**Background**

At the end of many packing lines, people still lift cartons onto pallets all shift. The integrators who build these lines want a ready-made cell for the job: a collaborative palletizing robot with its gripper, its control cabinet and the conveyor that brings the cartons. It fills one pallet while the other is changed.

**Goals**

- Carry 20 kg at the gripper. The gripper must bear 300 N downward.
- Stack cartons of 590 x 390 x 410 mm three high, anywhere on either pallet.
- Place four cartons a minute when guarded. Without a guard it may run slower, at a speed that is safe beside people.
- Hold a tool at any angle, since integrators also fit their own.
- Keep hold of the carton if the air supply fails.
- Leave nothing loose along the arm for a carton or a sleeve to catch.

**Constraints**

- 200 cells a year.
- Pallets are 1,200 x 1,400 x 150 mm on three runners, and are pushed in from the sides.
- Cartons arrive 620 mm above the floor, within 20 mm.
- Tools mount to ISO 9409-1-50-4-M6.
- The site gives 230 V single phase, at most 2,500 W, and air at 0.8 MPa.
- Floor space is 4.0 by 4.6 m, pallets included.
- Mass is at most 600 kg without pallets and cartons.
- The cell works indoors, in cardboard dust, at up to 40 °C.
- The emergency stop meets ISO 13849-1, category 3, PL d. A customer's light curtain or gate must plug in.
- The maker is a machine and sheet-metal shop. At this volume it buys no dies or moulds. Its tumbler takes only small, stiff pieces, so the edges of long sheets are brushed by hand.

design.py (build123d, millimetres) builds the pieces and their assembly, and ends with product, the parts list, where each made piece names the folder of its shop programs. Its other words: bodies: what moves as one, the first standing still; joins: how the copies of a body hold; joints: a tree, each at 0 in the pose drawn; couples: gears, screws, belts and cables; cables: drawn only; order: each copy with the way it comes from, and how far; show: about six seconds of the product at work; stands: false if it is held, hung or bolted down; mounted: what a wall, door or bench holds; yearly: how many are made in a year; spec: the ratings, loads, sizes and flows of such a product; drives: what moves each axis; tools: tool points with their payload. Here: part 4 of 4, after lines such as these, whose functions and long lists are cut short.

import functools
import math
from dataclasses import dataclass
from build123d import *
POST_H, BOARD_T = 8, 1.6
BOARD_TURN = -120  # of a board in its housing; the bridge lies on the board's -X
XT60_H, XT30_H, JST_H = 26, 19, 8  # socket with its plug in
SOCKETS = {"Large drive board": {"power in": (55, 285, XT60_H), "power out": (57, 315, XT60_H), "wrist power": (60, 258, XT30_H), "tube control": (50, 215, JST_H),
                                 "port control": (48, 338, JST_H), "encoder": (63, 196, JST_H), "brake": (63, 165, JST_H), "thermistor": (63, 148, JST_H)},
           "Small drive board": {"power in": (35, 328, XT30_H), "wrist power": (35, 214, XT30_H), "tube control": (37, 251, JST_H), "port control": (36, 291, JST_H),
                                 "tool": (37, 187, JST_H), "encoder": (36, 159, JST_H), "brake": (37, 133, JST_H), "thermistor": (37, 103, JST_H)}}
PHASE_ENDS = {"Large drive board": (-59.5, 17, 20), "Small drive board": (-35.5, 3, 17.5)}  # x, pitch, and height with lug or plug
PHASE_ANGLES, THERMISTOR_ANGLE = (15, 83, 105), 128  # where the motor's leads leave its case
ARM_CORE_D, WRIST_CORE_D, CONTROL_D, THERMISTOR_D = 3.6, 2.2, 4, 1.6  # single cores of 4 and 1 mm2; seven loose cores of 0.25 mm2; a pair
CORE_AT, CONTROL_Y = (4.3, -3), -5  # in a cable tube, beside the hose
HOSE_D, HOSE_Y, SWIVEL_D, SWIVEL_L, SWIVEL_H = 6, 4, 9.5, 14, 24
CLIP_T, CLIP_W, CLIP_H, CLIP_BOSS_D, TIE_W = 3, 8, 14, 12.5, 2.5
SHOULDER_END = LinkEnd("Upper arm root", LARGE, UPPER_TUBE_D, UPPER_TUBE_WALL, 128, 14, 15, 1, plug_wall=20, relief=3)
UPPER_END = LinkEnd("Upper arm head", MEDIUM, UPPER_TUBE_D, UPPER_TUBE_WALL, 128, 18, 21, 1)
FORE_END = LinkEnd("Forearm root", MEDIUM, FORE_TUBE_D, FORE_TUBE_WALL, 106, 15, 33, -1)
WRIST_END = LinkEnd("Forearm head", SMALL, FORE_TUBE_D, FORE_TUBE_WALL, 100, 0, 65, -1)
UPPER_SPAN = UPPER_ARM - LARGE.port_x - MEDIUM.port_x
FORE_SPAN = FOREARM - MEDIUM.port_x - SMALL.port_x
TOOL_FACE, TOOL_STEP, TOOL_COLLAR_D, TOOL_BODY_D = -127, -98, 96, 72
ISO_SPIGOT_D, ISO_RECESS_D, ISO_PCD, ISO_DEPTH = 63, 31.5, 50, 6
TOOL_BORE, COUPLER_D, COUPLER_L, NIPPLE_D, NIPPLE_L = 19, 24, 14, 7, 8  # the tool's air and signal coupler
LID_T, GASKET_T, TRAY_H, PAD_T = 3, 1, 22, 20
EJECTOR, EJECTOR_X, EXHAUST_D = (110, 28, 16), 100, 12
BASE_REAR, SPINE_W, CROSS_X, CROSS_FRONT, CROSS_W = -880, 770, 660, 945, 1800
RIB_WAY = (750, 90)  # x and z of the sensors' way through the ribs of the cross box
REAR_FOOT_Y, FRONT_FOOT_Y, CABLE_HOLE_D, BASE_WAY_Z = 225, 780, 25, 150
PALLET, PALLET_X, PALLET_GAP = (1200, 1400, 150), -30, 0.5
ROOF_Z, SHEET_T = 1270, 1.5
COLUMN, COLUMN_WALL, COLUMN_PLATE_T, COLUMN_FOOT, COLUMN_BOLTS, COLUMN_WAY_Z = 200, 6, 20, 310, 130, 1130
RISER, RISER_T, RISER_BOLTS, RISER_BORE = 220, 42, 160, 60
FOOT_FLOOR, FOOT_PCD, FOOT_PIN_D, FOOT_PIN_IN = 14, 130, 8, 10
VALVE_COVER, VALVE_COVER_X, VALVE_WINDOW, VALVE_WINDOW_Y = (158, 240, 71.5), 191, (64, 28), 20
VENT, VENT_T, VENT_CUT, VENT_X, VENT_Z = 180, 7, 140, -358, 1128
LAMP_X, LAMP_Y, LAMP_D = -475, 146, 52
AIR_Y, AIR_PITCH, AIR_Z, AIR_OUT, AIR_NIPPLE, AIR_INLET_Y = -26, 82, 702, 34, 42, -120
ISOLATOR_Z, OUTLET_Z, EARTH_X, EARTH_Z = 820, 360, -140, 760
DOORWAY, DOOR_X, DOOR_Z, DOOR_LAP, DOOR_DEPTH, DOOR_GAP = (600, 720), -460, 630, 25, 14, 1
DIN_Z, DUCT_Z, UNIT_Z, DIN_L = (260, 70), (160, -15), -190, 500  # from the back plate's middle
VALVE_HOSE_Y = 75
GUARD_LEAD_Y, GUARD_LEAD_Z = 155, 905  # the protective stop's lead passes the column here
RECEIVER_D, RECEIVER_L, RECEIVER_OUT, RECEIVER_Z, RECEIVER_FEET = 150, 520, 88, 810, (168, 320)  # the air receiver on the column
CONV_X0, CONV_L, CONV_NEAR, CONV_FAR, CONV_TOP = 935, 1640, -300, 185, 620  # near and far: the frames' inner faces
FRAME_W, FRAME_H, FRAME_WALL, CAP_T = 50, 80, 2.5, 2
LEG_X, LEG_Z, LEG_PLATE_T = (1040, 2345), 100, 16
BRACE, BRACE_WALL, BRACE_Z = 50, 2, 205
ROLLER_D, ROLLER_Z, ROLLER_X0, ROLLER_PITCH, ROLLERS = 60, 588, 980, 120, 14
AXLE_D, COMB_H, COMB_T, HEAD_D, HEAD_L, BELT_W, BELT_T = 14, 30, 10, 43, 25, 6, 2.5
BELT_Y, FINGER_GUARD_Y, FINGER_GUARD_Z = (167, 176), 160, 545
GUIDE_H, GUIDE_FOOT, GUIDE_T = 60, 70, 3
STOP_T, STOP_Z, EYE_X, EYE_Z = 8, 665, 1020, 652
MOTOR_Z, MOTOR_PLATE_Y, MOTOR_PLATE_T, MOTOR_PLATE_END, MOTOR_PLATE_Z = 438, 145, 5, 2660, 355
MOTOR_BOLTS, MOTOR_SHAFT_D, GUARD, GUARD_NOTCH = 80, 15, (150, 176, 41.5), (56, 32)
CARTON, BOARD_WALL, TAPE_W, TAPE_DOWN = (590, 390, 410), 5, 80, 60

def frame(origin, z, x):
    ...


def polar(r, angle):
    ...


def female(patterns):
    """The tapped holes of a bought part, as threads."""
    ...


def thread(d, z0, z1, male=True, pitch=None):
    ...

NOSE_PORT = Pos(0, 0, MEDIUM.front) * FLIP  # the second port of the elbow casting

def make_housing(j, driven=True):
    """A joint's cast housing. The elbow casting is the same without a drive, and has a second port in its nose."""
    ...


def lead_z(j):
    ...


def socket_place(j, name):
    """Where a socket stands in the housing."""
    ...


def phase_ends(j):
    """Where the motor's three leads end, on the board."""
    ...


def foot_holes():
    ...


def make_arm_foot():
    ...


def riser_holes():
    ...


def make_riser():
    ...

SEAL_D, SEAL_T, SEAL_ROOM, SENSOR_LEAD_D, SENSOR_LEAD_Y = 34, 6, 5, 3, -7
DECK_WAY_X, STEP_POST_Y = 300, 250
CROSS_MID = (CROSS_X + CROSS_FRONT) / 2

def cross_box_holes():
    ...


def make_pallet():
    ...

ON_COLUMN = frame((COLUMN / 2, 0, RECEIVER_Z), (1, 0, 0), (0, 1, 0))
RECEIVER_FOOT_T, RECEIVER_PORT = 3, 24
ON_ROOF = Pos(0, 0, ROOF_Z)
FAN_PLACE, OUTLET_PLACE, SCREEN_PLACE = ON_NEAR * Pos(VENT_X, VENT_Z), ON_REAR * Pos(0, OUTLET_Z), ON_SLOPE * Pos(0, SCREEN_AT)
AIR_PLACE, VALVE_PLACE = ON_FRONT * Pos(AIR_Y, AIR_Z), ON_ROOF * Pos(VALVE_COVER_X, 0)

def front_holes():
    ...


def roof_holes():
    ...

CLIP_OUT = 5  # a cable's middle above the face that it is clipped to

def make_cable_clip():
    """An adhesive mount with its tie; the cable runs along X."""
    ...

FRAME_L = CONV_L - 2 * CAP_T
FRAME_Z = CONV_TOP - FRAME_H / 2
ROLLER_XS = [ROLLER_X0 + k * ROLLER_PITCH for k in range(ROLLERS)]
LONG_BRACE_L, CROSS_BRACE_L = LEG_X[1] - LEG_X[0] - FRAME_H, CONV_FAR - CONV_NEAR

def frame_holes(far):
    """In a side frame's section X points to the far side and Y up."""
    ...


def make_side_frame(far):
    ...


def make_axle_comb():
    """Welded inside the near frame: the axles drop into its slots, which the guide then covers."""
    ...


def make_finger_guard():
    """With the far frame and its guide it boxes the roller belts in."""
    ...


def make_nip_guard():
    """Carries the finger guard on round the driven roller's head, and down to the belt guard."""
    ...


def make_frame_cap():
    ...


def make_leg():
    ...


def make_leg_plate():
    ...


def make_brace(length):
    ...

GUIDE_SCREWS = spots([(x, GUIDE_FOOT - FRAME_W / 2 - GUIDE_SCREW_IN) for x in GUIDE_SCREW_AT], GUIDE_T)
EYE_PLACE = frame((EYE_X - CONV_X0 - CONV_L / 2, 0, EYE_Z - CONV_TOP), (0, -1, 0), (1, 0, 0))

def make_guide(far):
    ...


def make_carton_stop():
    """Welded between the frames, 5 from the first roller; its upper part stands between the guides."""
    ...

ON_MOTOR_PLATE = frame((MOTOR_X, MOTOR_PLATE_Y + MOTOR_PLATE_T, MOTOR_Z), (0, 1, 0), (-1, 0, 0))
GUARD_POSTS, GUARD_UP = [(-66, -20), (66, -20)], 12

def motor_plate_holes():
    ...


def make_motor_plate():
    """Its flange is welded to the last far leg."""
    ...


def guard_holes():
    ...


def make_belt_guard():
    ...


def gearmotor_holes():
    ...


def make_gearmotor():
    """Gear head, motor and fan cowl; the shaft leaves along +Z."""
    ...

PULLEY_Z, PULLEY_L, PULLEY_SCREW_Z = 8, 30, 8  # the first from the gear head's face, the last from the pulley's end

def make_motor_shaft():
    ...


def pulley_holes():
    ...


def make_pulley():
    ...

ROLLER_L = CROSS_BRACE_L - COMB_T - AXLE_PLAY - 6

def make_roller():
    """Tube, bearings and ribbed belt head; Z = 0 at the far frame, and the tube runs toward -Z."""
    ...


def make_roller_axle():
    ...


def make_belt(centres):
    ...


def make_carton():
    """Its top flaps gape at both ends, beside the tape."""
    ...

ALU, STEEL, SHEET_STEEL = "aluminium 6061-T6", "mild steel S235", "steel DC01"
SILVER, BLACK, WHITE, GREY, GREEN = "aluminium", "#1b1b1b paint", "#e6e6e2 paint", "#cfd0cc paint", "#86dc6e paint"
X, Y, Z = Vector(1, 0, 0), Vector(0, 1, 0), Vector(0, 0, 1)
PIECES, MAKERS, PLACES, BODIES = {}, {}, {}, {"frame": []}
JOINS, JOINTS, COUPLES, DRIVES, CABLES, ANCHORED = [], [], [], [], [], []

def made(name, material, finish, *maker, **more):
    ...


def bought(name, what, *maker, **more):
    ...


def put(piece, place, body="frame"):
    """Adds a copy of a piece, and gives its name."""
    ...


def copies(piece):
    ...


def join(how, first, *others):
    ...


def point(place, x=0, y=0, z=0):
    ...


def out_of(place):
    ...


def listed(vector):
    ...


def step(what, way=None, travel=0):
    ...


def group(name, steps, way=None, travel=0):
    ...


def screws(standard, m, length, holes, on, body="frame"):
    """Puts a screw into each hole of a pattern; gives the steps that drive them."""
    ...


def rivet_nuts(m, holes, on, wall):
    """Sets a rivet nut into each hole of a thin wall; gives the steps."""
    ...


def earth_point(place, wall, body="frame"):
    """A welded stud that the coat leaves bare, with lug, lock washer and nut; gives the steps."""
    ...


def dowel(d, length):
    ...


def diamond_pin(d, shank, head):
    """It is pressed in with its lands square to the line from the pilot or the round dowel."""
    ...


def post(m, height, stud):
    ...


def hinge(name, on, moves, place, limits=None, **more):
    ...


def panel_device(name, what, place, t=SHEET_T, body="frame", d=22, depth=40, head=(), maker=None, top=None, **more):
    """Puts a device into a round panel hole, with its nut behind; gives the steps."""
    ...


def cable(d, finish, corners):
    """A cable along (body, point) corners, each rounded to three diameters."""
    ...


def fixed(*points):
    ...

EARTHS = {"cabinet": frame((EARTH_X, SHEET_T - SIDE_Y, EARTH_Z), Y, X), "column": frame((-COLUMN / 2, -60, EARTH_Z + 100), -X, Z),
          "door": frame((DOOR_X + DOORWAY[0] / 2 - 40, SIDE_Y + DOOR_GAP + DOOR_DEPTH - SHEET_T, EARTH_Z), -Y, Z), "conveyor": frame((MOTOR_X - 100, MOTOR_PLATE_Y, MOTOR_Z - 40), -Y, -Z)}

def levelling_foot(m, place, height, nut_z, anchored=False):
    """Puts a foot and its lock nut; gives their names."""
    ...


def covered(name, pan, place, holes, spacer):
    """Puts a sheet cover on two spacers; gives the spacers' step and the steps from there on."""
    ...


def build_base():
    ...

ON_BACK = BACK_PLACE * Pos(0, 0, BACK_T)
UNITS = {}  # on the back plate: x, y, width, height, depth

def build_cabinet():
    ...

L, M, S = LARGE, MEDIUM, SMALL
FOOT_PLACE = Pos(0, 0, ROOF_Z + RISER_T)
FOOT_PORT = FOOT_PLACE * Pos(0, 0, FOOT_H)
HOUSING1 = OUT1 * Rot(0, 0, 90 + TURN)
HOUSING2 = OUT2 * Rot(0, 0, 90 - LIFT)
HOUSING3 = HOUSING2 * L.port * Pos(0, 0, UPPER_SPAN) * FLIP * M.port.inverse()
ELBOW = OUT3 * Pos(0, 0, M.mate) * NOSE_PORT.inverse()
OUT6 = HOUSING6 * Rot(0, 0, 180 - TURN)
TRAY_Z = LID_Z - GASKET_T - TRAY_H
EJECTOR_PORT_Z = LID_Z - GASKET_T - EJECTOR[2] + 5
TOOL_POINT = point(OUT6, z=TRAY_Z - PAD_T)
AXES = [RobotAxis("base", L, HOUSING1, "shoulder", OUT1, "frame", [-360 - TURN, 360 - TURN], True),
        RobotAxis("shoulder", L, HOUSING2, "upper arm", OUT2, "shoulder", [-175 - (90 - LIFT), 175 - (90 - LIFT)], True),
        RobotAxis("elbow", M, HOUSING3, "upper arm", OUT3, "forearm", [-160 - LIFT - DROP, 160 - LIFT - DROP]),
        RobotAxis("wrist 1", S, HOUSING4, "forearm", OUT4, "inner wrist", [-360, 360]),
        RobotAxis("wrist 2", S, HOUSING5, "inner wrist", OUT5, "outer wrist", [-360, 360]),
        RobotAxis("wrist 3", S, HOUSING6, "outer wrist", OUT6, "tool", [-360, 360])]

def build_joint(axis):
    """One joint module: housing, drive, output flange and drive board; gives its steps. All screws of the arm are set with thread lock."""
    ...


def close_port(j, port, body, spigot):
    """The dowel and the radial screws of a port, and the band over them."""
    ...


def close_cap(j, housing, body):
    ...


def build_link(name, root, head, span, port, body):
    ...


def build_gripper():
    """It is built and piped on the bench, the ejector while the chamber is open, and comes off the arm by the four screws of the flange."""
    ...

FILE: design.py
def build_arm():
    riser = put(made("Riser", ALU, BLACK, make_riser), ON_ROOF)
    first, second = (ON_ROOF * p for p in riser_holes()["dowels"].places)
    pins = [put(dowel(FOOT_PIN_D, 2 * FOOT_PIN_IN), first * Pos(0, 0, -FOOT_PIN_IN)), put(diamond_pin(FOOT_PIN_D, FOOT_PIN_IN, FOOT_PIN_IN), second)]
    join("press", riser, *pins)
    steps = [step(riser, Z, 90), *screws("ISO4762", 12, 45, riser_holes()["column"], ON_ROOF), step(pins, Z, 20),
             step(put(made("Arm foot", ALU, BLACK, make_arm_foot), FOOT_PLACE), Z, 40), *screws("ISO4762", 10, 30, foot_holes()["bolts"], FOOT_PLACE)]
    module = lambda k, way: group(f"{AXES[k].name} joint", build_joint(AXES[k]), way, 40)
    onto = lambda housing, j: -out_of(housing * j.port)
    steps += module(0, Z) + close_port(L, FOOT_PORT, "frame", "Shoulder output flange-1")
    steps += module(1, out_of(HOUSING2)) + close_port(L, HOUSING1 * L.port, "shoulder", "Shoulder output flange-2")
    steps += build_link("Upper arm", SHOULDER_END, UPPER_END, UPPER_SPAN, HOUSING2 * L.port, "upper arm")
    steps += module(2, onto(HOUSING3, M)) + close_port(M, HOUSING3 * M.port, "upper arm", "Upper arm head-1")
    steps += [step(put(made("Elbow casting", "aluminium A356", SILVER, make_housing, M, False), ELBOW, "forearm"), out_of(ELBOW), 40),
              *close_port(M, ELBOW * NOSE_PORT, "forearm", "Elbow output flange-1")]
    steps += build_link("Forearm", FORE_END, WRIST_END, FORE_SPAN, ELBOW * M.port, "forearm")
    for k, spigot in ((3, "Forearm head-1"), (4, "Wrist output flange-1"), (5, "Wrist output flange-2")):
        steps += module(k, onto(AXES[k].housing, S)) + close_port(S, AXES[k].housing * S.port, AXES[k].housing_body, spigot)
    steps.append({"put": [put("Wrist band", OUT6 * Pos(0, 0, S.mate), "tool")], "in_place": "opened"})
    for j, housing, body in [*((a.size, a.housing, a.housing_body) for a in AXES), (M, ELBOW, "forearm")]:
        steps += close_cap(j, housing, body)
    return steps + build_gripper()


# ================================================================ conveyor, pallets and carton
MOTOR_PLACE = ON_MOTOR_PLATE * Pos(0, 0, -MOTOR_PLATE_T)
FAR_GUIDE_PLACE = Pos(CONV_X0 + CONV_L / 2, CONV_FAR + FRAME_W - GUIDE_FOOT, CONV_TOP)
EYE_DEPTH, CLIP_X = 45, (1250, 1700, 2150)


def build_conveyor():
    white, ys = lambda name, *maker: made(name, STEEL, WHITE, *maker), (CONV_NEAR - FRAME_W / 2, CONV_FAR + FRAME_W / 2)
    frame_places = [frame((CONV_X0 + CAP_T, y, FRAME_Z), X, Y) for y in ys]
    frames = [put(white("Near frame", make_side_frame, False), frame_places[0]), put(white("Far frame", make_side_frame, True), frame_places[1])]
    sides, all_legs = [], []
    for rail, place, y in zip(frames, frame_places, ys):
        caps = [put(white("Frame cap", make_frame_cap), place * Pos(0, 0, z)) for z in (-CAP_T, FRAME_L)]
        legs = [put(white("Conveyor leg", make_leg), Pos(x, y, LEG_Z)) for x in LEG_X]
        plates = [put(white("Leg plate", make_leg_plate), Pos(x, y, LEG_Z - LEG_PLATE_T)) for x in LEG_X]
        brace = put(white("Long brace", make_brace, LONG_BRACE_L), frame((LEG_X[0] + FRAME_H / 2, y, BRACE_Z), X, Y))
        join("weld", rail, *caps, *legs)  # MAG
        for leg, plate in zip(legs, plates):
            join("weld", leg, plate, brace)
        sides.append([step(rail), step(caps, Z, 100), step(legs, -Z, 30), step(plates, -Z, 30), step(brace, -Z, 160)])
        all_legs.append(legs)
    braces = []
    for x, near_leg, far_leg in zip(LEG_X, *all_legs):
        for z in (BRACE_Z, CONV_TOP - FRAME_H - BRACE / 2):
            braces.append(put(white("Cross brace", make_brace, CROSS_BRACE_L), frame((x, CONV_NEAR, z), Y, X)))
            join("weld", braces[-1], near_leg, far_leg)
    stop = put(white("Carton stop", make_carton_stop), frame((CONV_X0 + CAP_T, (CONV_NEAR + CONV_FAR) / 2, 0), X, Y))
    motor_plate = put(white("Motor plate", make_motor_plate), Pos())
    comb = put(white("Axle comb", make_axle_comb), frame((0, CONV_NEAR, ROLLER_Z), Y, X))
    join("weld", stop, *frames)
    guard = put(made("Finger guard", SHEET_STEEL, WHITE, make_finger_guard), Pos())
    nip_guard = put(made("Nip guard", SHEET_STEEL, WHITE, make_nip_guard), Pos())
    join("weld", comb, frames[0])
    join("weld", frames[1], guard, nip_guard)
    join("weld", guard, nip_guard)
    join("weld", motor_plate, all_legs[1][1])
    steps = [*sides[0], step([*braces, stop, comb], Y, 30), *group("far side", sides[1], Y, 30), step(guard, Z, 90), step(nip_guard, Z, 90), step(motor_plate, X, 300)]
    steps += earth_point(EARTHS["conveyor"], motor_plate)
    for x in LEG_X:
        for y in ys:
            foot, nut = levelling_foot(16, Pos(x, y, 0), LEG_Z + 28, LEG_Z - LEG_PLATE_T - 8, anchored=True)
            ANCHORED.append(foot)
            steps += group(foot.lower(), [step(foot), step(nut, Z, 60)], -Z, LEG_Z + 35)
    for rail, place, far in zip(frames, frame_places, (False, True)):
        steps += rivet_nuts(6, frame_holes(far)["guide"], place, rail)
    clip, far_y = bought("Cable clip", "adhesive cable tie mount 25 x 25 with tie", make_cable_clip, material="PA6", finish="white plastic"), CONV_FAR + FRAME_W
    for wall, x, z, way in [*(("Long brace-2", x, BRACE_Z, X) for x in CLIP_X), (all_legs[1][0], EYE_X, MOTOR_Z, Z)]:
        join("glue", name := put(clip, frame((x, far_y, z), Y, way)), wall)
        steps.append(step(name, Y, 15))

    drive = "geared three-phase motor 230 V 120 W, 15:1, 90 rpm, 10 Nm"
    motor = put(bought("Gearmotor", drive, make_gearmotor, finish="#2c2c2e paint", grams=5200, threads=female(gearmotor_holes())), MOTOR_PLACE)
    shaft = put(bought("Gearmotor shaft", drive, make_motor_shaft, material="steel", finish="steel"), MOTOR_PLACE, "conveyor drive")
    pulley_place = MOTOR_PLACE * Pos(0, 0, PULLEY_Z)
    wheels = [put(bought("Pulley", f"ribbed belt pulley PJ {HEAD_D}, bore {MOTOR_SHAFT_D}", make_pulley, material="steel", finish="steel", threads=female(pulley_holes())), pulley_place, "conveyor drive")]
    steps += [step([motor, shaft], -Y, 50), *screws("ISO4762", 8, 20, motor_plate_holes()["motor"], Pos()), step(wheels[0], Y, 40),
              *screws("ISO4026", 6, 12, [pulley_holes()["set screw"].places[0] * Pos(0, 0, MOTOR_SHAFT_D / 2 - 1 + 12 - HEAD_D / 2)], pulley_place, "conveyor drive")]
    hinge("conveyor", "frame", "conveyor drive", MOTOR_PLACE)
    DRIVES.append({"joint": "conveyor", "by": [motor, shaft], "rated": 10, "peak": 16, "speed": 540})
    roller, names, belts = f"conveyor roller {ROLLER_D} x {ROLLER_L} with ribbed belt head {HEAD_D}", ["conveyor"], []
    for k, x in enumerate(ROLLER_XS[::-1]):
        place, name = frame((x, CONV_FAR, ROLLER_Z), Y, X), f"roller {k + 1}"
        axle = put(bought("Roller axle", roller, make_roller_axle, material="steel", finish="zinc steel", grams=600, threads=[thread(8, 0, -18, male=False)]), place)
        wheels.append(put(bought("Roller", roller, make_roller, material="steel", finish="#2a2a2a paint", grams=1200), place, name))
        span = ROLLER_PITCH if k else ROLLER_Z - MOTOR_Z
        belt = bought("Roller belt" if k else "Drive belt", f"ribbed belt 2 PJ {math.ceil(2 * span + math.pi * HEAD_D)}", make_belt, span, material="rubber", finish="black rubber")
        belts.append(put(belt, frame((x + span / 2, BELT_Y[(k + 1) % 2], ROLLER_Z), Y, X) if k else frame((x, BELT_Y[1], ROLLER_Z - span / 2), Y, Z)))
        hinge(name, "frame", name, place)
        COUPLES.append({"follows": name, "drive": names[-1], "between": [wheels[-1], wheels[-2]], "belt": belts[-1]})
        names.append(name)
        steps.append(step([axle, wheels[-1]], Z, 80))
    steps += [{"put": [belt], "in_place": "wound"} for belt in belts] + screws("ISO4762", 8, 16, frame_holes(True)["axles"], frame_places[1])
    posts, cover = covered("belt", made("Belt guard", SHEET_STEEL, WHITE, make_belt_guard), ON_MOTOR_PLATE * Pos(0, GUARD_UP, GUARD[2]), guard_holes()["posts"], post(5, 40, 8))
    steps += [posts, *cover]
    for name, far, place in (("Near guide", False, Pos(CONV_X0 + CONV_L / 2, CONV_NEAR - FRAME_W + GUIDE_FOOT, CONV_TOP) * Rot(0, 0, 180)), ("Far guide", True, FAR_GUIDE_PLACE)):
        steps += [step(put(made(name, STEEL, GREEN, make_guide, far), place), Z, 60), *screws("ISO7380", 6, 16, GUIDE_SCREWS, place)]
    steps += panel_device("Carton sensor", "flush photoelectric sensor M18, 24 V PNP, 100 mm", FAR_GUIDE_PLACE * EYE_PLACE, GUIDE_T, d=18, depth=EYE_DEPTH,
                          head=[(24, 0), (19, 1.5)], finish="black plastic", grams=45)
    return group("conveyor", steps, X, 1000)


def build_loads():
    pallet = bought("Pallet", "plastic pallet 1200 x 1400 x 150", make_pallet, material="HDPE", finish="#232323 plastic", grams=24000, prop=True)
    carton = bought("Carton", "filled carton 590 x 390 x 410", make_carton, material="card", finish="#c6aa76 paint", grams=15000, prop=True)
    steps = []
    for name, side in (("near pallet", -1), ("far pallet", 1)):
        place = Pos(PALLET_X, side * ((SPINE_W + PALLET[1]) / 2 + PALLET_GAP), 0)
        steps.append(step(put(pallet, place, name), Y * side, PALLET[1]))
        JOINTS.append({"name": name, "type": "slide", "on": "frame", "moves": name, "at": listed(place.position), "axis": listed(Y * side), "range": [0, PALLET[1]], "loose": True})
    # The vacuum holds the carton as it is lifted, so it moves with the tool
    return steps + [step(put(carton, Pos(CONV_X0 + CAP_T + STOP_T + CARTON[0] / 2, round(TOOL_POINT.Y), ROLLER_Z + ROLLER_D / 2), "tool"), X, 1700)]


ORDER = build_base() + build_cabinet() + build_arm() + build_conveyor() + build_loads()


# ================================================================ cables and hoses
def along(axis, *points):
    return [(axis.housing_body, point(axis.housing, *p)) for p in points]


def arch_z(j, d, plug):
    return j.board_z + BOARD_T + plug + 3.02 * d


def port_way(axis, y, d, top):
    """In through the side port, and up beside the motor."""
    j = axis.size
    x = math.sqrt((j.way_r + d / 2) ** 2 - y * y)
    return along(axis, (x, y, 0), (x, y, top))


def tube_way(axis, x, y, top):
    """Up through the hollow output shaft, where loose cores take the joint's twist."""
    j = axis.size
    return [*((axis.output_body, point(axis.housing, x, y, z)) for z in (j.web_z, j.out_z)), *along(axis, (x, y, j.board_z - 20), (x, y, top))]


def to_plug(axis, place, d, plug):
    """A lead bends above its plug, and runs straight down through it to the socket's contacts; the plug's shell is left off."""
    j = axis.size
    return along(axis, (*place, arch_z(j, d, plug)), (*place, j.board_z + BOARD_T + JST_H))


def core_end(axis, by_tube, socket, d, k):
    """One of the two power cores, from where it enters a joint to its pole of a plug."""
    j = axis.size
    r, angle, plug = SOCKETS[j.board][socket]
    way = tube_way(axis, (2 * k - 1) * CORE_AT[0], CORE_AT[1], arch_z(j, d, plug)) if by_tube else port_way(axis, -3 - k * (d + 0.2), d, arch_z(j, d, plug))
    return way + to_plug(axis, tuple(Vector(polar(r, angle)) + Vector(polar((2 * k - 1) * d, angle + 90)))[:2], d, plug)


def control_end(axis, by_tube, socket=None, d=CONTROL_D):
    """The control cores, from where they enter a joint to their plug; in the tube they pass the harness clip."""
    j, plug = axis.size, max(JST_H, CLIP_H - BOARD_T) if by_tube else JST_H
    way = tube_way(axis, 0, CONTROL_Y, arch_z(j, d, plug)) if by_tube else port_way(axis, -11, d, arch_z(j, d, plug))
    place = socket_place(j, socket or ("tube control" if by_tube else "port control"))
    return way + along(axis, (*place, arch_z(j, d, plug)), (*place, j.board_z + BOARD_T + JST_H))


def unit_front(name, dx=0, dy=0, lane=40):
    """The last two corners of a lead that is plugged into the front of a unit on the back plate."""
    x, y, _, _, depth = UNITS[name]
    at = point(ON_BACK, x + dx, y + dy, depth)
    return [(at.X, lane, at.Z), at]


MAINS, POWER, SIGNAL, EARTH = ("brown plastic", "blue plastic"), ("red plastic", "black plastic"), ("grey plastic",), "#9bc400 plastic"


def through_duct(duct, links):
    """Leads from unit to unit, side by side in a duct. A link is its cores and its two ends, each a unit and which of its slots."""
    for k, (cores, *pair) in enumerate(links):
        for n, colour in enumerate(cores):
            level, ends = 14.5 + 4.2 * (2 * (k // 3 % 2) + n), []
            for name, pick in pair:
                x, y, width, height, _ = UNITS[name]
                slot = [s for s in range(-225, 226, 30) if abs(s - x) < width / 2 - 1][pick]
                ends.append([point(ON_BACK, slot, y + math.copysign(height / 2, DUCT_Z[duct] - y), level), point(ON_BACK, slot, DUCT_Z[duct] + 5 * (k % 3 - 1), level)])
            cable(4, colour, fixed(*ends[0], *ends[1][::-1]))


def to_lug(name, lead=16, body="frame"):
    """The last two corners of an earth wire."""
    return [(body, point(EARTHS[name], x, 0, 4.5)) for x in (-20 - lead, -20)]


def wire_arm():
    riser = lambda y: fixed((0, y, COLUMN_WAY_Z), (0, y, ROOF_Z + RISER_T))
    elbow = lambda y: [("forearm", point(ELBOW, 0, y, z)) for z in (M.front + 30, 0)] + [("forearm", point(ELBOW, M.port_x, y, 0))]
    from_row = lambda dx, y: fixed(*unit_front("Terminal row-1", dx)[::-1], (-200, y, COLUMN_WAY_Z)) + riser(y)
    tool = lambda x, y, *zs: [("tool", point(OUT6, x, y, z)) for z in zs]
    coupler = TOOL_FACE + ISO_DEPTH
    base, arm, last = AXES[0], AXES[2], AXES[-1]
    for k, colour in enumerate(POWER):
        cable(ARM_CORE_D, colour, from_row(-70 + 8 * k, -7.5 + 3.8 * k) + core_end(base, True, "power in", ARM_CORE_D, k))
    cable(CONTROL_D, SIGNAL[0], from_row(-50, 0.5) + control_end(base, True))
    for inner, outer in zip(AXES, AXES[1:]):  # a bus leaves a joint by the way that it didn't come in
        d, socket = (ARM_CORE_D, "power out") if inner.size is L else (WRIST_CORE_D, "wrist power")
        for k, colour in enumerate(POWER):
            cable(d, colour, core_end(inner, not inner.carried, socket, d, k)[::-1] + (elbow(3 + 3 * k) if inner is arm else []) + core_end(outer, outer.carried, "power in", d, k))
        cable(CONTROL_D, SIGNAL[0], control_end(inner, not inner.carried)[::-1] + (elbow(11) if inner is arm else []) + control_end(outer, outer.carried))
    cable(SENSOR_LEAD_D, "black rubber", control_end(last, True, "tool", SENSOR_LEAD_D)[::-1] + tool(0, SENSOR_LEAD_Y, coupler + COUPLER_L + 5, coupler + COUPLER_L))
    cable(SENSOR_LEAD_D, "black rubber", tool(0, SENSOR_LEAD_Y, coupler - 1 - COUPLER_L, EJECTOR_PORT_Z) + tool(EJECTOR_X - EJECTOR[0] / 2, SENSOR_LEAD_Y, EJECTOR_PORT_Z))
    hose = fixed(*(point(VALVE_PLACE, 0, y, 22) for y in (35, VALVE_HOSE_Y - 3)), (VALVE_COVER_X, VALVE_HOSE_Y - 3, COLUMN_WAY_Z), (140, 6, COLUMN_WAY_Z)) + riser(6)
    for axis in AXES:
        top = axis.size.board_z + SWIVEL_H
        tube, port = tube_way(axis, 0, HOSE_Y, top - SWIVEL_L), port_way(axis, HOSE_Y, HOSE_D, top) + along(axis, (SWIVEL_L, HOSE_Y, top))
        inlet, outlet = (tube, port) if axis.carried else (port, tube)
        cable(HOSE_D, "blue plastic", hose + inlet)
        hose = outlet[::-1] + (elbow(-HOSE_Y) if axis is arm else [])
    cable(HOSE_D, "blue plastic", hose + tool(0, 0, coupler + COUPLER_L + 5, coupler + COUPLER_L))
    cable(HOSE_D, "blue plastic", tool(0, 0, coupler - 1 - COUPLER_L, EJECTOR_PORT_Z) + tool(EJECTOR_X - EJECTOR[0] / 2 - 6, 0, EJECTOR_PORT_Z))
    for axis in AXES:
        j, coil = axis.size, axis.size.stator[0] / 2 - 4
        leads = [(j.lead_d, coil, angle, lead_z(j), tuple(point(Rot(0, 0, BOARD_TURN), *end))[:2], PHASE_ENDS[j.board][2], "orange plastic") for angle, end in zip(PHASE_ANGLES, phase_ends(j))]
        leads += [(THERMISTOR_D, coil, THERMISTOR_ANGLE, lead_z(j), socket_place(j, "thermistor"), JST_H, "white plastic"),
                  (2.5, j.brake[0] / 2, SOCKETS[j.board]["brake"][1] + 20, j.brake_z + j.brake[1] / 2, socket_place(j, "brake"), JST_H, "red plastic"),
                  (2, j.post_pcd / 2 + 4.5, SOCKETS[j.board]["encoder"][1] + 15, j.reader_z + BOARD_T / 2, socket_place(j, "encoder"), JST_H, "grey plastic")]
        for d, r, angle, z, end, plug, finish in leads:
            way = polar(j.way_r + d / 2, angle)
            cable(d, finish, along(axis, (*polar(r, angle), z), (*way, z), (*way, arch_z(j, d, plug))) + to_plug(axis, end, d, plug))

def wire_cell():
    back = lambda place, depth, x=0: [point(place, x, 0, -depth), point(place, x, 0, -depth - 45)]
    isolator, inlet = roof_holes()["mains"].places
    cable(8, "grey plastic", fixed(*back(inlet, 24), *back(isolator, 55, 4)[::-1]))
    cable(8, "grey plastic", fixed(*back(isolator, 55, -4), *unit_front("Main breaker-1", lane=60)))
    earth_bar = lambda dx, lane: fixed(*unit_front("Terminal row-1", dx, 14, lane)[::-1])
    cable(4, EARTH, earth_bar(84, -90) + fixed(*back(inlet, 24, 6)[::-1]))
    cable(4, EARTH, earth_bar(-84, -70) + fixed((EARTH_X - 36, -70, EARTH_Z)) + to_lug("cabinet"))
    cable(4, EARTH, earth_bar(-76, -60) + to_lug("column", 100))
    cable(4, EARTH, earth_bar(-60, 60) + fixed((-330, 130, 500), (-230, 160, 500)) + to_lug("door", 100, "door"))
    breaker, first, second, relay, supply, inverter, row = (f"{name}-{n}" for name, n in (("Main breaker", 1), ("Contactor", 1), ("Contactor", 2), ("Safety relay", 1),
                                                                                          ("Control supply", 1), ("Conveyor inverter", 1), ("Terminal row", 1)))
    arm_supply, fuse, fuses, battery = "Arm supply-1", "Arm fuse-1", "Control fuses-1", "Battery buffer-1"
    through_duct(0, [(MAINS, (breaker, -1), (row, -1)), (MAINS, (breaker, 0), (supply, -1)), (MAINS, (breaker, 0), (inverter, -1)),
                     (POWER[:1], (fuse, 0), (first, -1)), (POWER[:1], (first, 0), (second, -1)), (POWER[:1], (second, 0), (row, 0)), (POWER, (supply, 0), (battery, -1)),
                     (SIGNAL, (fuses, 0), (first, 0)), (SIGNAL, (first, 0), (second, -1)), (SIGNAL, (second, 0), (row, 2)),  # the brakes' feed
                     (SIGNAL, (relay, 0), (first, 0)), (SIGNAL, (relay, -1), (second, -1)), (SIGNAL, (fuses, 0), (relay, 0)), (SIGNAL, (relay, -1), (row, 3)),
                     (SIGNAL, (relay, 0), (inverter, 0)), (SIGNAL, (inverter, 0), (row, 0))])
    through_duct(1, [(MAINS, (row, -1), (arm_supply, -1)), (POWER[:1], (arm_supply, 0), (fuse, 0)), (POWER[1:], (arm_supply, 2), (row, 2)), (POWER[:1], (arm_supply, 0), (fuses, 0)),
                     (SIGNAL, (fuses, 0), (row, 4)), (POWER, (row, 1), ("Brake chopper-1", -1)), (POWER, (battery, -1), (row, 0)), (POWER, (row, 0), ("Controller-1", 2)),
                     (SIGNAL, (row, 3), ("Controller-1", 4))])
    *buttons, release, stop = roof_holes()["buttons"].places
    cable(5, "grey plastic", fixed(*back(release, 40), *unit_front("Terminal row-1", 20, lane=120)))
    cable(5, "yellow plastic", fixed(*back(stop, 40), *unit_front("Safety relay-1", lane=110)))
    users = [*(back(p, 40) for p in buttons), back(SCREEN_PLACE, 36), *(back(p, 22) for p in roof_holes()["lamps"].places[1:]), back(FAN_PLACE, 60, VENT_CUT / 2 - 2)]
    for k, start in enumerate(users):
        cable(4, "grey plastic", fixed(*start, (start[1].X + 30, 70 + 8 * k, start[1].Z - 60), *unit_front("Controller-1", 110 - 18 * k, 90, 70 + 8 * k)))
    near_lamp = back(roof_holes()["lamps"].places[0], 22)
    cable(4, "grey plastic", fixed(*near_lamp, (LAMP_X, 60, near_lamp[1].Z), *unit_front("Controller-1", -10, 90, 60)))
    cable(4, "grey plastic", fixed(point(VALVE_PLACE, 6, 35, 34), point(VALVE_PLACE, 6, VALVE_HOSE_Y + 4, 34), (VALVE_COVER_X + 6, VALVE_HOSE_Y + 4, 1200), (130, 140, 1100), (-150, 140, 700),
                                   *unit_front("Controller-1", -60, 90, 140)))
    plugs = front_holes()["plugs"].places
    cable(8, "blue plastic", fixed(*back(plugs[2], 24), *back(front_holes()["air"].places[0], 26)[::-1]))
    port = lambda up, more=0, y=0: point(ON_COLUMN, y, up * (RECEIVER_L / 2 + RECEIVER_PORT + more), RECEIVER_OUT)
    cable(8, "blue plastic", fixed(point(AIR_PLACE, AIR_PITCH), point(AIR_PLACE, AIR_PITCH, 0, -60), point(AIR_PLACE, AIR_PITCH, -250, -60), port(-1, 74), port(-1)))
    cable(8, "blue plastic", fixed(port(1), port(1, 40), (VALVE_COVER_X, -VALVE_HOSE_Y, 1200), *(point(VALVE_PLACE, 0, y, 25) for y in (-VALVE_HOSE_Y, -35))))
    cable(4, "grey plastic", fixed(port(1, -14, 37), port(1, -14, 130), (-150, 130, 690), *unit_front("Controller-1", -40, 90, 130)))
    down = lambda k, y, z: [(-130, 125 + 10 * k, 300 + 10 * k), (150, 125 + 10 * k, 300 + 10 * k), (DECK_WAY_X + z, y, 300 + 10 * k), (DECK_WAY_X + z, y, BASE_WAY_Z + z), (CROSS_X + 60 + 15 * k, y, BASE_WAY_Z + z)]
    for k, place in enumerate(cross_box_holes()["sensors"].places):
        cable(4, "grey plastic", fixed(*unit_front("Controller-1", -80 - 15 * k, -80, 125 + 10 * k)[::-1], *down(k, 7 * (2 * k - 1), 0),
                                       (RIB_WAY[0], (2 * k - 1) * 150, RIB_WAY[1]), (RIB_WAY[0], place.position.Y, RIB_WAY[1]), point(place, z=-45)))
    out_y, clipped = CONV_FAR + FRAME_W + 15, CONV_FAR + FRAME_W + CLIP_OUT
    eye = point(FAR_GUIDE_PLACE * EYE_PLACE, z=-EYE_DEPTH)
    cable(4, "grey plastic", fixed(*unit_front("Controller-1", -110, -80, 145)[::-1], *down(2, 0, 7), (CROSS_MID + 40, out_y, BASE_WAY_Z + 7), (EYE_X, out_y, BASE_WAY_Z + 7),
                                   (EYE_X, clipped, 300), (EYE_X, clipped, EYE_Z), eye))
    box, rise = point(MOTOR_PLACE, 18, 60, -90), LEG_X[1] - FRAME_H / 2 - 8
    cable(7, "grey plastic", fixed(*unit_front("Conveyor inverter-1", lane=155)[::-1], (-200, 155, 420), *down(3, 0, -6), (CROSS_MID + 60, out_y, BASE_WAY_Z - 6), (LEG_X[0] + 30, out_y, BASE_WAY_Z - 6),
                                   (LEG_X[0] + 120, clipped, BRACE_Z), (rise, clipped, BRACE_Z), (rise, clipped, 480), (rise, box.Y, 480), (box.X - 110, box.Y, 480), (box.X - 50, box.Y, box.Z), box))
    cable(4, EARTH, fixed(box + Y * 12, box + Y * 12 - X * 40) + to_lug("conveyor", 60))
    cable(5, "yellow plastic", fixed(*back(plugs[3], 24), (COLUMN / 2, GUARD_LEAD_Y, GUARD_LEAD_Z), *unit_front(relay, dy=GUARD_LEAD_Z - DOOR_Z - DIN_Z[0], lane=GUARD_LEAD_Y)))


wire_arm()
wire_cell()

if __name__ == "__main__":
    assembly = Compound(children=[
        *copies("Side beam"),  # Side beam
        *copies("Bearer"),  # Bearer
        *copies("Column pad"),  # Column pad
        *copies("Base rear plate"),  # Base rear plate
        *copies("Cross box"),  # Cross box
        *copies("Cross box end"),  # Cross box end
        *copies("Foot lug"),  # Foot lug
        *copies("Cross box rib"),  # Cross box rib
        *copies("Pallet locator"),  # Pallet locator
        *copies("Levelling foot M20"),  # Levelling foot M20
        *copies("Thin nut M20"),  # Thin nut M20
        *copies("Rivet nut M6"),  # Rivet nut M6
        *copies("Rivet nut M5"),  # Rivet nut M5
        *copies("Cable bush"),  # Cable bush
        *copies("Pallet sensor"),  # Pallet sensor
        *copies("Panel nut M18"),  # Panel nut M18
        *copies("Rail root"),  # Rail root
        *copies("Rail"),  # Rail
        *copies("Rail leg"),  # Rail leg
        *copies("Rail end"),  # Rail end
        *copies("Rail shoe"),  # Rail shoe
        *copies("Pallet ramp"),  # Pallet ramp
        *copies("Button screw M6x16"),  # Button screw M6x16
        *copies("Cap screw M10x25"),  # Cap screw M10x25
        *copies("Hatch"),  # Hatch
        *copies("Button screw M5x12"),  # Button screw M5x12
        *copies("Deck"),  # Deck
        *copies("Hole plug"),  # Hole plug
        *copies("Column foot"),  # Column foot
        *copies("Column"),  # Column
        *copies("Column head"),  # Column head
        *copies("Earth stud"),  # Earth stud
        *copies("Earth lug"),  # Earth lug
        *copies("Lock washer"),  # Lock washer
        *copies("Nut M6"),  # Nut M6
        *copies("Cap screw M16x40"),  # Cap screw M16x40
        *copies("Air receiver"),  # Air receiver
        *copies("Cap screw M5x10"),  # Cap screw M5x10
        *copies("Roof"),  # Roof
        *copies("Near side panel"),  # Near side panel
        *copies("Far side panel"),  # Far side panel
        *copies("Front panel"),  # Front panel
        *copies("Weld boss"),  # Weld boss
        *copies("Hinge pin"),  # Hinge pin
        *copies("Column panel"),  # Column panel
        *copies("Rivet nut M4"),  # Rivet nut M4
        *copies("Touch screen"),  # Touch screen
        *copies("Button screw M4x6"),  # Button screw M4x6
        *copies("Air valve"),  # Air valve
        *copies("Cap screw M4x55"),  # Cap screw M4x55
        *copies("Regulator body"),  # Regulator body
        *copies("Regulator knob"),  # Regulator knob
        *copies("Regulator gauge"),  # Regulator gauge
        *copies("Lubricator knob"),  # Lubricator knob
        *copies("Air bowl"),  # Air bowl
        *copies("Bowl drain"),  # Bowl drain
        *copies("Air elbow"),  # Air elbow
        *copies("Panel nut M22"),  # Panel nut M22
        *copies("Blanking plug"),  # Blanking plug
        *copies("Bulkhead coupling"),  # Bulkhead coupling
        *copies("Lamp base"),  # Lamp base
        *copies("Lamp dome"),  # Lamp dome
        *copies("Start button"),  # Start button
        *copies("Pause button"),  # Pause button
        *copies("Reset button"),  # Reset button
        *copies("Brake release button"),  # Brake release button
        *copies("Emergency stop"),  # Emergency stop
        *copies("Isolator"),  # Isolator
        *copies("Mains inlet"),  # Mains inlet
        *copies("Spacer M5x70"),  # Spacer M5x70
        *copies("Valve cover"),  # Valve cover
        *copies("Button screw M5x10"),  # Button screw M5x10
        *copies("Cap screw M6x16"),  # Cap screw M6x16
        *copies("Spacer M5x25"),  # Spacer M5x25
        *copies("Service cover"),  # Service cover
        *copies("Tread mat"),  # Tread mat
        *copies("Back plate"),  # Back plate
        *copies("Mounting rail"),  # Mounting rail
        *copies("Wire duct"),  # Wire duct
        *copies("Button screw M4x12"),  # Button screw M4x12
        *copies("Main breaker"),  # Main breaker
        *copies("Contactor"),  # Contactor
        *copies("Safety relay"),  # Safety relay
        *copies("Control supply"),  # Control supply
        *copies("Conveyor inverter"),  # Conveyor inverter
        *copies("Terminal row"),  # Terminal row
        *copies("Arm fuse"),  # Arm fuse
        *copies("Control fuses"),  # Control fuses
        *copies("Brake chopper"),  # Brake chopper
        *copies("Battery buffer"),  # Battery buffer
        *copies("Arm supply"),  # Arm supply
        *copies("Controller"),  # Controller
        *copies("Cap screw M6x12"),  # Cap screw M6x12
        *copies("Door"),  # Door
        *copies("Hinge socket"),  # Hinge socket
        *copies("Door gasket"),  # Door gasket
        *copies("Door tab"),  # Door tab
        *copies("Lock barrel"),  # Lock barrel
        *copies("Lock spindle"),  # Lock spindle
        *copies("Lock cam"),  # Lock cam
        *copies("Filter fan"),  # Filter fan
        *copies("Outlet filter"),  # Outlet filter
        *copies("Riser"),  # Riser
        *copies("Dowel 8x20"),  # Dowel 8x20
        *copies("Diamond pin 8x20"),  # Diamond pin 8x20
        *copies("Cap screw M12x45"),  # Cap screw M12x45
        *copies("Arm foot"),  # Arm foot
        *copies("Cap screw M10x30"),  # Cap screw M10x30
        *copies("Shoulder gear ring"),  # Shoulder gear ring
        *copies("Shoulder gear output"),  # Shoulder gear output
        *copies("Shoulder wave generator"),  # Shoulder wave generator
        *copies("Shoulder rotor shaft"),  # Shoulder rotor shaft
        *copies("Shoulder tube seal"),  # Shoulder tube seal
        *copies("Shoulder O-ring"),  # Shoulder O-ring
        *copies("Cap screw M4x12"),  # Cap screw M4x12
        *copies("Shoulder motor case"),  # Shoulder motor case
        *copies("Shoulder shaft seal"),  # Shoulder shaft seal
        *copies("Shoulder stator"),  # Shoulder stator
        *copies("Shoulder rotor"),  # Shoulder rotor
        *copies("Bearing 6810 inner ring"),  # Bearing 6810 inner ring
        *copies("Bearing 6810 outer ring"),  # Bearing 6810 outer ring
        *copies("Shoulder rear flange"),  # Shoulder rear flange
        *copies("Cap screw M4x16"),  # Cap screw M4x16
        *copies("Bearing 6809 inner ring"),  # Bearing 6809 inner ring
        *copies("Bearing 6809 outer ring"),  # Bearing 6809 outer ring
        *copies("Shoulder brake"),  # Shoulder brake
        *copies("Shoulder brake disc"),  # Shoulder brake disc
        *copies("Cap screw M4x30"),  # Cap screw M4x30
        *copies("Shoulder motor encoder ring"),  # Shoulder motor encoder ring
        *copies("Set screw M3x6"),  # Set screw M3x6
        *copies("Bearing 6706 inner ring"),  # Bearing 6706 inner ring
        *copies("Bearing 6706 outer ring"),  # Bearing 6706 outer ring
        *copies("Shoulder cable tube"),  # Shoulder cable tube
        *copies("Spacer M3x8"),  # Spacer M3x8
        *copies("Shoulder encoder reader"),  # Shoulder encoder reader
        *copies("Shoulder output encoder ring"),  # Shoulder output encoder ring
        *copies("Shoulder housing"),  # Shoulder housing
        *copies("Cap screw M8x55"),  # Cap screw M8x55
        *copies("Diamond pin 6x16"),  # Diamond pin 6x16
        *copies("Shoulder output flange"),  # Shoulder output flange
        *copies("Shoulder sliding ring"),  # Shoulder sliding ring
        *copies("Cap screw M8x20"),  # Cap screw M8x20
        *copies("Large drive board"),  # Large drive board
        *copies("Thermal foil"),  # Thermal foil
        *copies("Heat block"),  # Heat block
        *copies("Thermal pad"),  # Thermal pad
        *copies("Cap screw M3x8"),  # Cap screw M3x8
        *copies("Large harness clip"),  # Large harness clip
        *copies("Hose swivel"),  # Hose swivel
        *copies("Cable tie"),  # Cable tie
        *copies("Cap screw M3x10"),  # Cap screw M3x10
        *copies("Cap screw M3x6"),  # Cap screw M3x6
        *copies("Pull dowel 6x16"),  # Pull dowel 6x16
        *copies("Countersunk screw M6x16"),  # Countersunk screw M6x16
        *copies("Shoulder band"),  # Shoulder band
        *copies("Upper arm tube"),  # Upper arm tube
        *copies("Upper arm root"),  # Upper arm root
        *copies("Upper arm head"),  # Upper arm head
        *copies("Countersunk screw M4x12"),  # Countersunk screw M4x12
        *copies("Elbow gear ring"),  # Elbow gear ring
        *copies("Elbow gear output"),  # Elbow gear output
        *copies("Elbow wave generator"),  # Elbow wave generator
        *copies("Elbow rotor shaft"),  # Elbow rotor shaft
        *copies("Elbow tube seal"),  # Elbow tube seal
        *copies("Elbow O-ring"),  # Elbow O-ring
        *copies("Elbow motor case"),  # Elbow motor case
        *copies("Elbow shaft seal"),  # Elbow shaft seal
        *copies("Elbow stator"),  # Elbow stator
        *copies("Elbow rotor"),  # Elbow rotor
        *copies("Bearing 6808 inner ring"),  # Bearing 6808 inner ring
        *copies("Bearing 6808 outer ring"),  # Bearing 6808 outer ring
        *copies("Elbow rear flange"),  # Elbow rear flange
        *copies("Bearing 6807 inner ring"),  # Bearing 6807 inner ring
        *copies("Bearing 6807 outer ring"),  # Bearing 6807 outer ring
        *copies("Elbow brake"),  # Elbow brake
        *copies("Elbow brake disc"),  # Elbow brake disc
        *copies("Elbow motor encoder ring"),  # Elbow motor encoder ring
        *copies("Bearing 6704 inner ring"),  # Bearing 6704 inner ring
        *copies("Bearing 6704 outer ring"),  # Bearing 6704 outer ring
        *copies("Elbow cable tube"),  # Elbow cable tube
        *copies("Elbow encoder reader"),  # Elbow encoder reader
        *copies("Elbow output encoder ring"),  # Elbow output encoder ring
        *copies("Elbow housing"),  # Elbow housing
        *copies("Cap screw M8x40"),  # Cap screw M8x40
        *copies("Elbow output flange"),  # Elbow output flange
        *copies("Elbow sliding ring"),  # Elbow sliding ring
        *copies("Pull dowel 5x12"),  # Pull dowel 5x12
        *copies("Countersunk screw M5x12"),  # Countersunk screw M5x12
        *copies("Elbow band"),  # Elbow band
        *copies("Elbow casting"),  # Elbow casting
        *copies("Forearm tube"),  # Forearm tube
        *copies("Forearm root"),  # Forearm root
        *copies("Forearm head"),  # Forearm head
        *copies("Wrist gear ring"),  # Wrist gear ring
        *copies("Wrist gear output"),  # Wrist gear output
        *copies("Wrist wave generator"),  # Wrist wave generator
        *copies("Wrist rotor shaft"),  # Wrist rotor shaft
        *copies("Wrist tube seal"),  # Wrist tube seal
        *copies("Wrist O-ring"),  # Wrist O-ring
        *copies("Wrist motor case"),  # Wrist motor case
        *copies("Wrist shaft seal"),  # Wrist shaft seal
        *copies("Wrist stator"),  # Wrist stator
        *copies("Wrist rotor"),  # Wrist rotor
        *copies("Wrist rear flange"),  # Wrist rear flange
        *copies("Cap screw M3x14"),  # Cap screw M3x14
        *copies("Bearing 6806 inner ring"),  # Bearing 6806 inner ring
        *copies("Bearing 6806 outer ring"),  # Bearing 6806 outer ring
        *copies("Wrist brake"),  # Wrist brake
        *copies("Wrist brake disc"),  # Wrist brake disc
        *copies("Cap screw M3x25"),  # Cap screw M3x25
        *copies("Wrist motor encoder ring"),  # Wrist motor encoder ring
        *copies("Bearing 6703 inner ring"),  # Bearing 6703 inner ring
        *copies("Bearing 6703 outer ring"),  # Bearing 6703 outer ring
        *copies("Wrist cable tube"),  # Wrist cable tube
        *copies("Wrist encoder reader"),  # Wrist encoder reader
        *copies("Wrist output encoder ring"),  # Wrist output encoder ring
        *copies("Wrist housing"),  # Wrist housing
        *copies("Cap screw M4x25"),  # Cap screw M4x25
        *copies("Diamond pin 4x12"),  # Diamond pin 4x12
        *copies("Wrist output flange"),  # Wrist output flange
        *copies("Wrist sliding ring"),  # Wrist sliding ring
        *copies("Cap screw M5x12"),  # Cap screw M5x12
        *copies("Small drive board"),  # Small drive board
        *copies("Small harness clip"),  # Small harness clip
        *copies("Pull dowel 4x10"),  # Pull dowel 4x10
        *copies("Wrist band"),  # Wrist band
        *copies("Tool flange"),  # Tool flange
        *copies("Shoulder cap"),  # Shoulder cap
        *copies("Shoulder window"),  # Shoulder window
        *copies("Elbow cap"),  # Elbow cap
        *copies("Elbow window"),  # Elbow window
        *copies("Wrist cap"),  # Wrist cap
        *copies("Wrist window"),  # Wrist window
        *copies("Stem top"),  # Stem top
        *copies("Stem foot"),  # Stem foot
        *copies("Stem tube"),  # Stem tube
        *copies("Diamond pin 6x12"),  # Diamond pin 6x12
        *copies("Tool socket"),  # Tool socket
        *copies("Tool plug"),  # Tool plug
        *copies("Vacuum tray"),  # Vacuum tray
        *copies("Vacuum lid"),  # Vacuum lid
        *copies("Lid gasket"),  # Lid gasket
        *copies("Foam pad"),  # Foam pad
        *copies("Stem seal"),  # Stem seal
        *copies("Ejector"),  # Ejector
        *copies("Cap screw M6x30"),  # Cap screw M6x30
        *copies("Near frame"),  # Near frame
        *copies("Far frame"),  # Far frame
        *copies("Frame cap"),  # Frame cap
        *copies("Conveyor leg"),  # Conveyor leg
        *copies("Leg plate"),  # Leg plate
        *copies("Long brace"),  # Long brace
        *copies("Cross brace"),  # Cross brace
        *copies("Carton stop"),  # Carton stop
        *copies("Motor plate"),  # Motor plate
        *copies("Axle comb"),  # Axle comb
        *copies("Finger guard"),  # Finger guard
        *copies("Nip guard"),  # Nip guard
        *copies("Levelling foot M16"),  # Levelling foot M16
        *copies("Thin nut M16"),  # Thin nut M16
        *copies("Cable clip"),  # Cable clip
        *copies("Gearmotor"),  # Gearmotor
        *copies("Gearmotor shaft"),  # Gearmotor shaft
        *copies("Pulley"),  # Pulley
        *copies("Set screw M6x12"),  # Set screw M6x12
        *copies("Roller axle"),  # Roller axle
        *copies("Roller"),  # Roller
        *copies("Drive belt"),  # Drive belt
        *copies("Roller belt"),  # Roller belt
        *copies("Cap screw M8x16"),  # Cap screw M8x16
        *copies("Spacer M5x40"),  # Spacer M5x40
        *copies("Belt guard"),  # Belt guard
        *copies("Near guide"),  # Near guide
        *copies("Far guide"),  # Far guide
        *copies("Carton sensor"),  # Carton sensor
        *copies("Pallet"),  # Pallet
        *copies("Carton"),  # Carton
    ])

# Supply rails
#   230 V 16 A   inlet, isolator, breaker C16; from there to the arm supply, the control supply and the conveyor inverter
#   earth        inlet to the earth terminals, which bond rail, back plate and the units on it; a wire each to the studs of cabinet, door and column,
#                and by the motor's cable to the stud of the conveyor
#   48 V drives  arm supply (42 A), fuse 25 A gG, two contactors in series, then brake chopper and arm. The controller keeps the sum of the drives under 25 A, and under 30 A
#                for seconds. A red and a black core of 4 mm2 run from board to board as far as the elbow; its board feeds the wrists through a 10 A fuse and cores of 1 mm2
#   48 V logic   arm supply, fuse 2 A, not switched: boards and encoders run on through a stop
#   48 V brakes  arm supply, fuse 2 A, a second pole of both contactors
#   24 V 10 A    control supply and battery buffer: controller, safety relay, contactor coils, and by a 2 A fuse the tool; by the controller's fused outputs screen, buttons,
#                lamps, fan, air valve, pressure switch and three sensors
#   12, 5, 3.3 V made on each drive board from the logic rail, for its gate drivers, the encoder reader and its controller
# Control cores   seven of 0.25 mm2 from board to board: logic, brakes, tool 24 V, torque-off 1 and 2 (48 V, fuse 2 A, a contact of the safety relay each),
#                 CAN pair; the controller ends it at one end, and a 120 ohm plug in the last wrist's free control socket at the other
# Each motor      three-phase bridge of its own drive board (rated and peak: 50 and 68 A at base and shoulder, 24 and 35 A at the elbow, 8 and 14 A at a wrist),
#                 three orange leads of 6 mm2 (wrists 0.75); its thermistor by a white lead
# Each brake      between the brake rail and a low-side switch of its board, pulsed to 24 V, red lead
# Each encoder    SPI socket of its board, grey lead
# Ejector         blow-off valve and vacuum switch: tool socket of the last wrist's board (24 V fused at 0.5 A, one output, one input), through the coupler in the tool flange
# Conveyor motor  inverter, cable through the base and along the far brace
# Stop button     two channels to the safety relay. The controller brakes the arm; after 0.3 s, whatever it does, the relay drops both contactors, which cut drives and brakes,
#                 and both torque-off lines, each of which cuts the gate drivers of every board, and the inverter's torque. The bistable valve keeps the vacuum on
# Protective stop the upper far coupling takes the two contacts of a light curtain, scanner or gate, by a yellow lead to the safety relay, each in series with a channel
#                 of the stop button. Without a guard, two links on the relay bridge it, and the controller keeps the arm to its collaborative speed.
#                 The links stay out until a safety-rated monitor limits speed and force and the forces are measured
# Brake release   while it is held, the battery's 24 V reach the logic and brake rails through diodes, with the drives dead; the joint chosen on the screen is moved by hand
# Air             coupling, filter-regulator, lubricator (left dry), non-return valve, receiver, valve, hose through the joints, ejector. If the air fails, the pressure switch
#                 has the carton set down: the receiver feeds the ejector for 12 s, and its non-return valve keeps the chamber shut. Only the blow-off valve lets a carton go
product = {
    "name": "Collaborative palletizing cell",
    "yearly": 200,
    "pieces": PIECES,
    "bodies": BODIES,
    "joins": JOINS,
    "joints": JOINTS,
    "couples": COUPLES,
    "drives": DRIVES,
    "tools": [{"on": "Vacuum tray-1", "at": listed(TOOL_POINT), "payload_kg": 20}],
    "cables": CABLES,
    "order": ORDER,
    "stands": False,  # the base stands on its four feet; anchors in the rails' shoes and the conveyor's feet keep both in place
    "mounted": ANCHORED,
    "show": [
        {"move": {"shoulder": -11.1, "elbow": -1.5, "wrist 1": -12.6}, "seconds": 1},
        {"move": {"base": -40, "shoulder": -24, "elbow": 2, "wrist 1": -22, "wrist 2": 8, "wrist 3": -50, "conveyor": -540}, "seconds": 1.5},
        {"move": {"base": -74.3, "shoulder": -16.7, "elbow": 9.5, "wrist 1": -7.2, "wrist 2": 0, "wrist 3": -105.7, "conveyor": -1080}, "seconds": 1.5},
        {"move": {"shoulder": 27.1, "elbow": -4.6, "wrist 1": 22.5, "conveyor": -1800}, "seconds": 2},
    ],
    "spec": {"grams": 522000, "volts": 230, "watts": 2500, "mates": [["Tool flange-1", "PCD 50"]],
             "loads": [{"on": "Vacuum tray-1", "newtons": 300, "way": [0, 0, -1]}],
             # The flow is the air that is sucked from a cell of the pad to the ejector, at 0.6 bar below the room's pressure
             "flows": [{"of": "air", "bar": 0.6, "in": listed(point(OUT6, z=TRAY_Z - PAD_T / 2)), "out": listed(point(OUT6, EJECTOR_X + EJECTOR[0] / 2 + 5, 0, EJECTOR_PORT_Z)), "bore": 0.8}]},
}
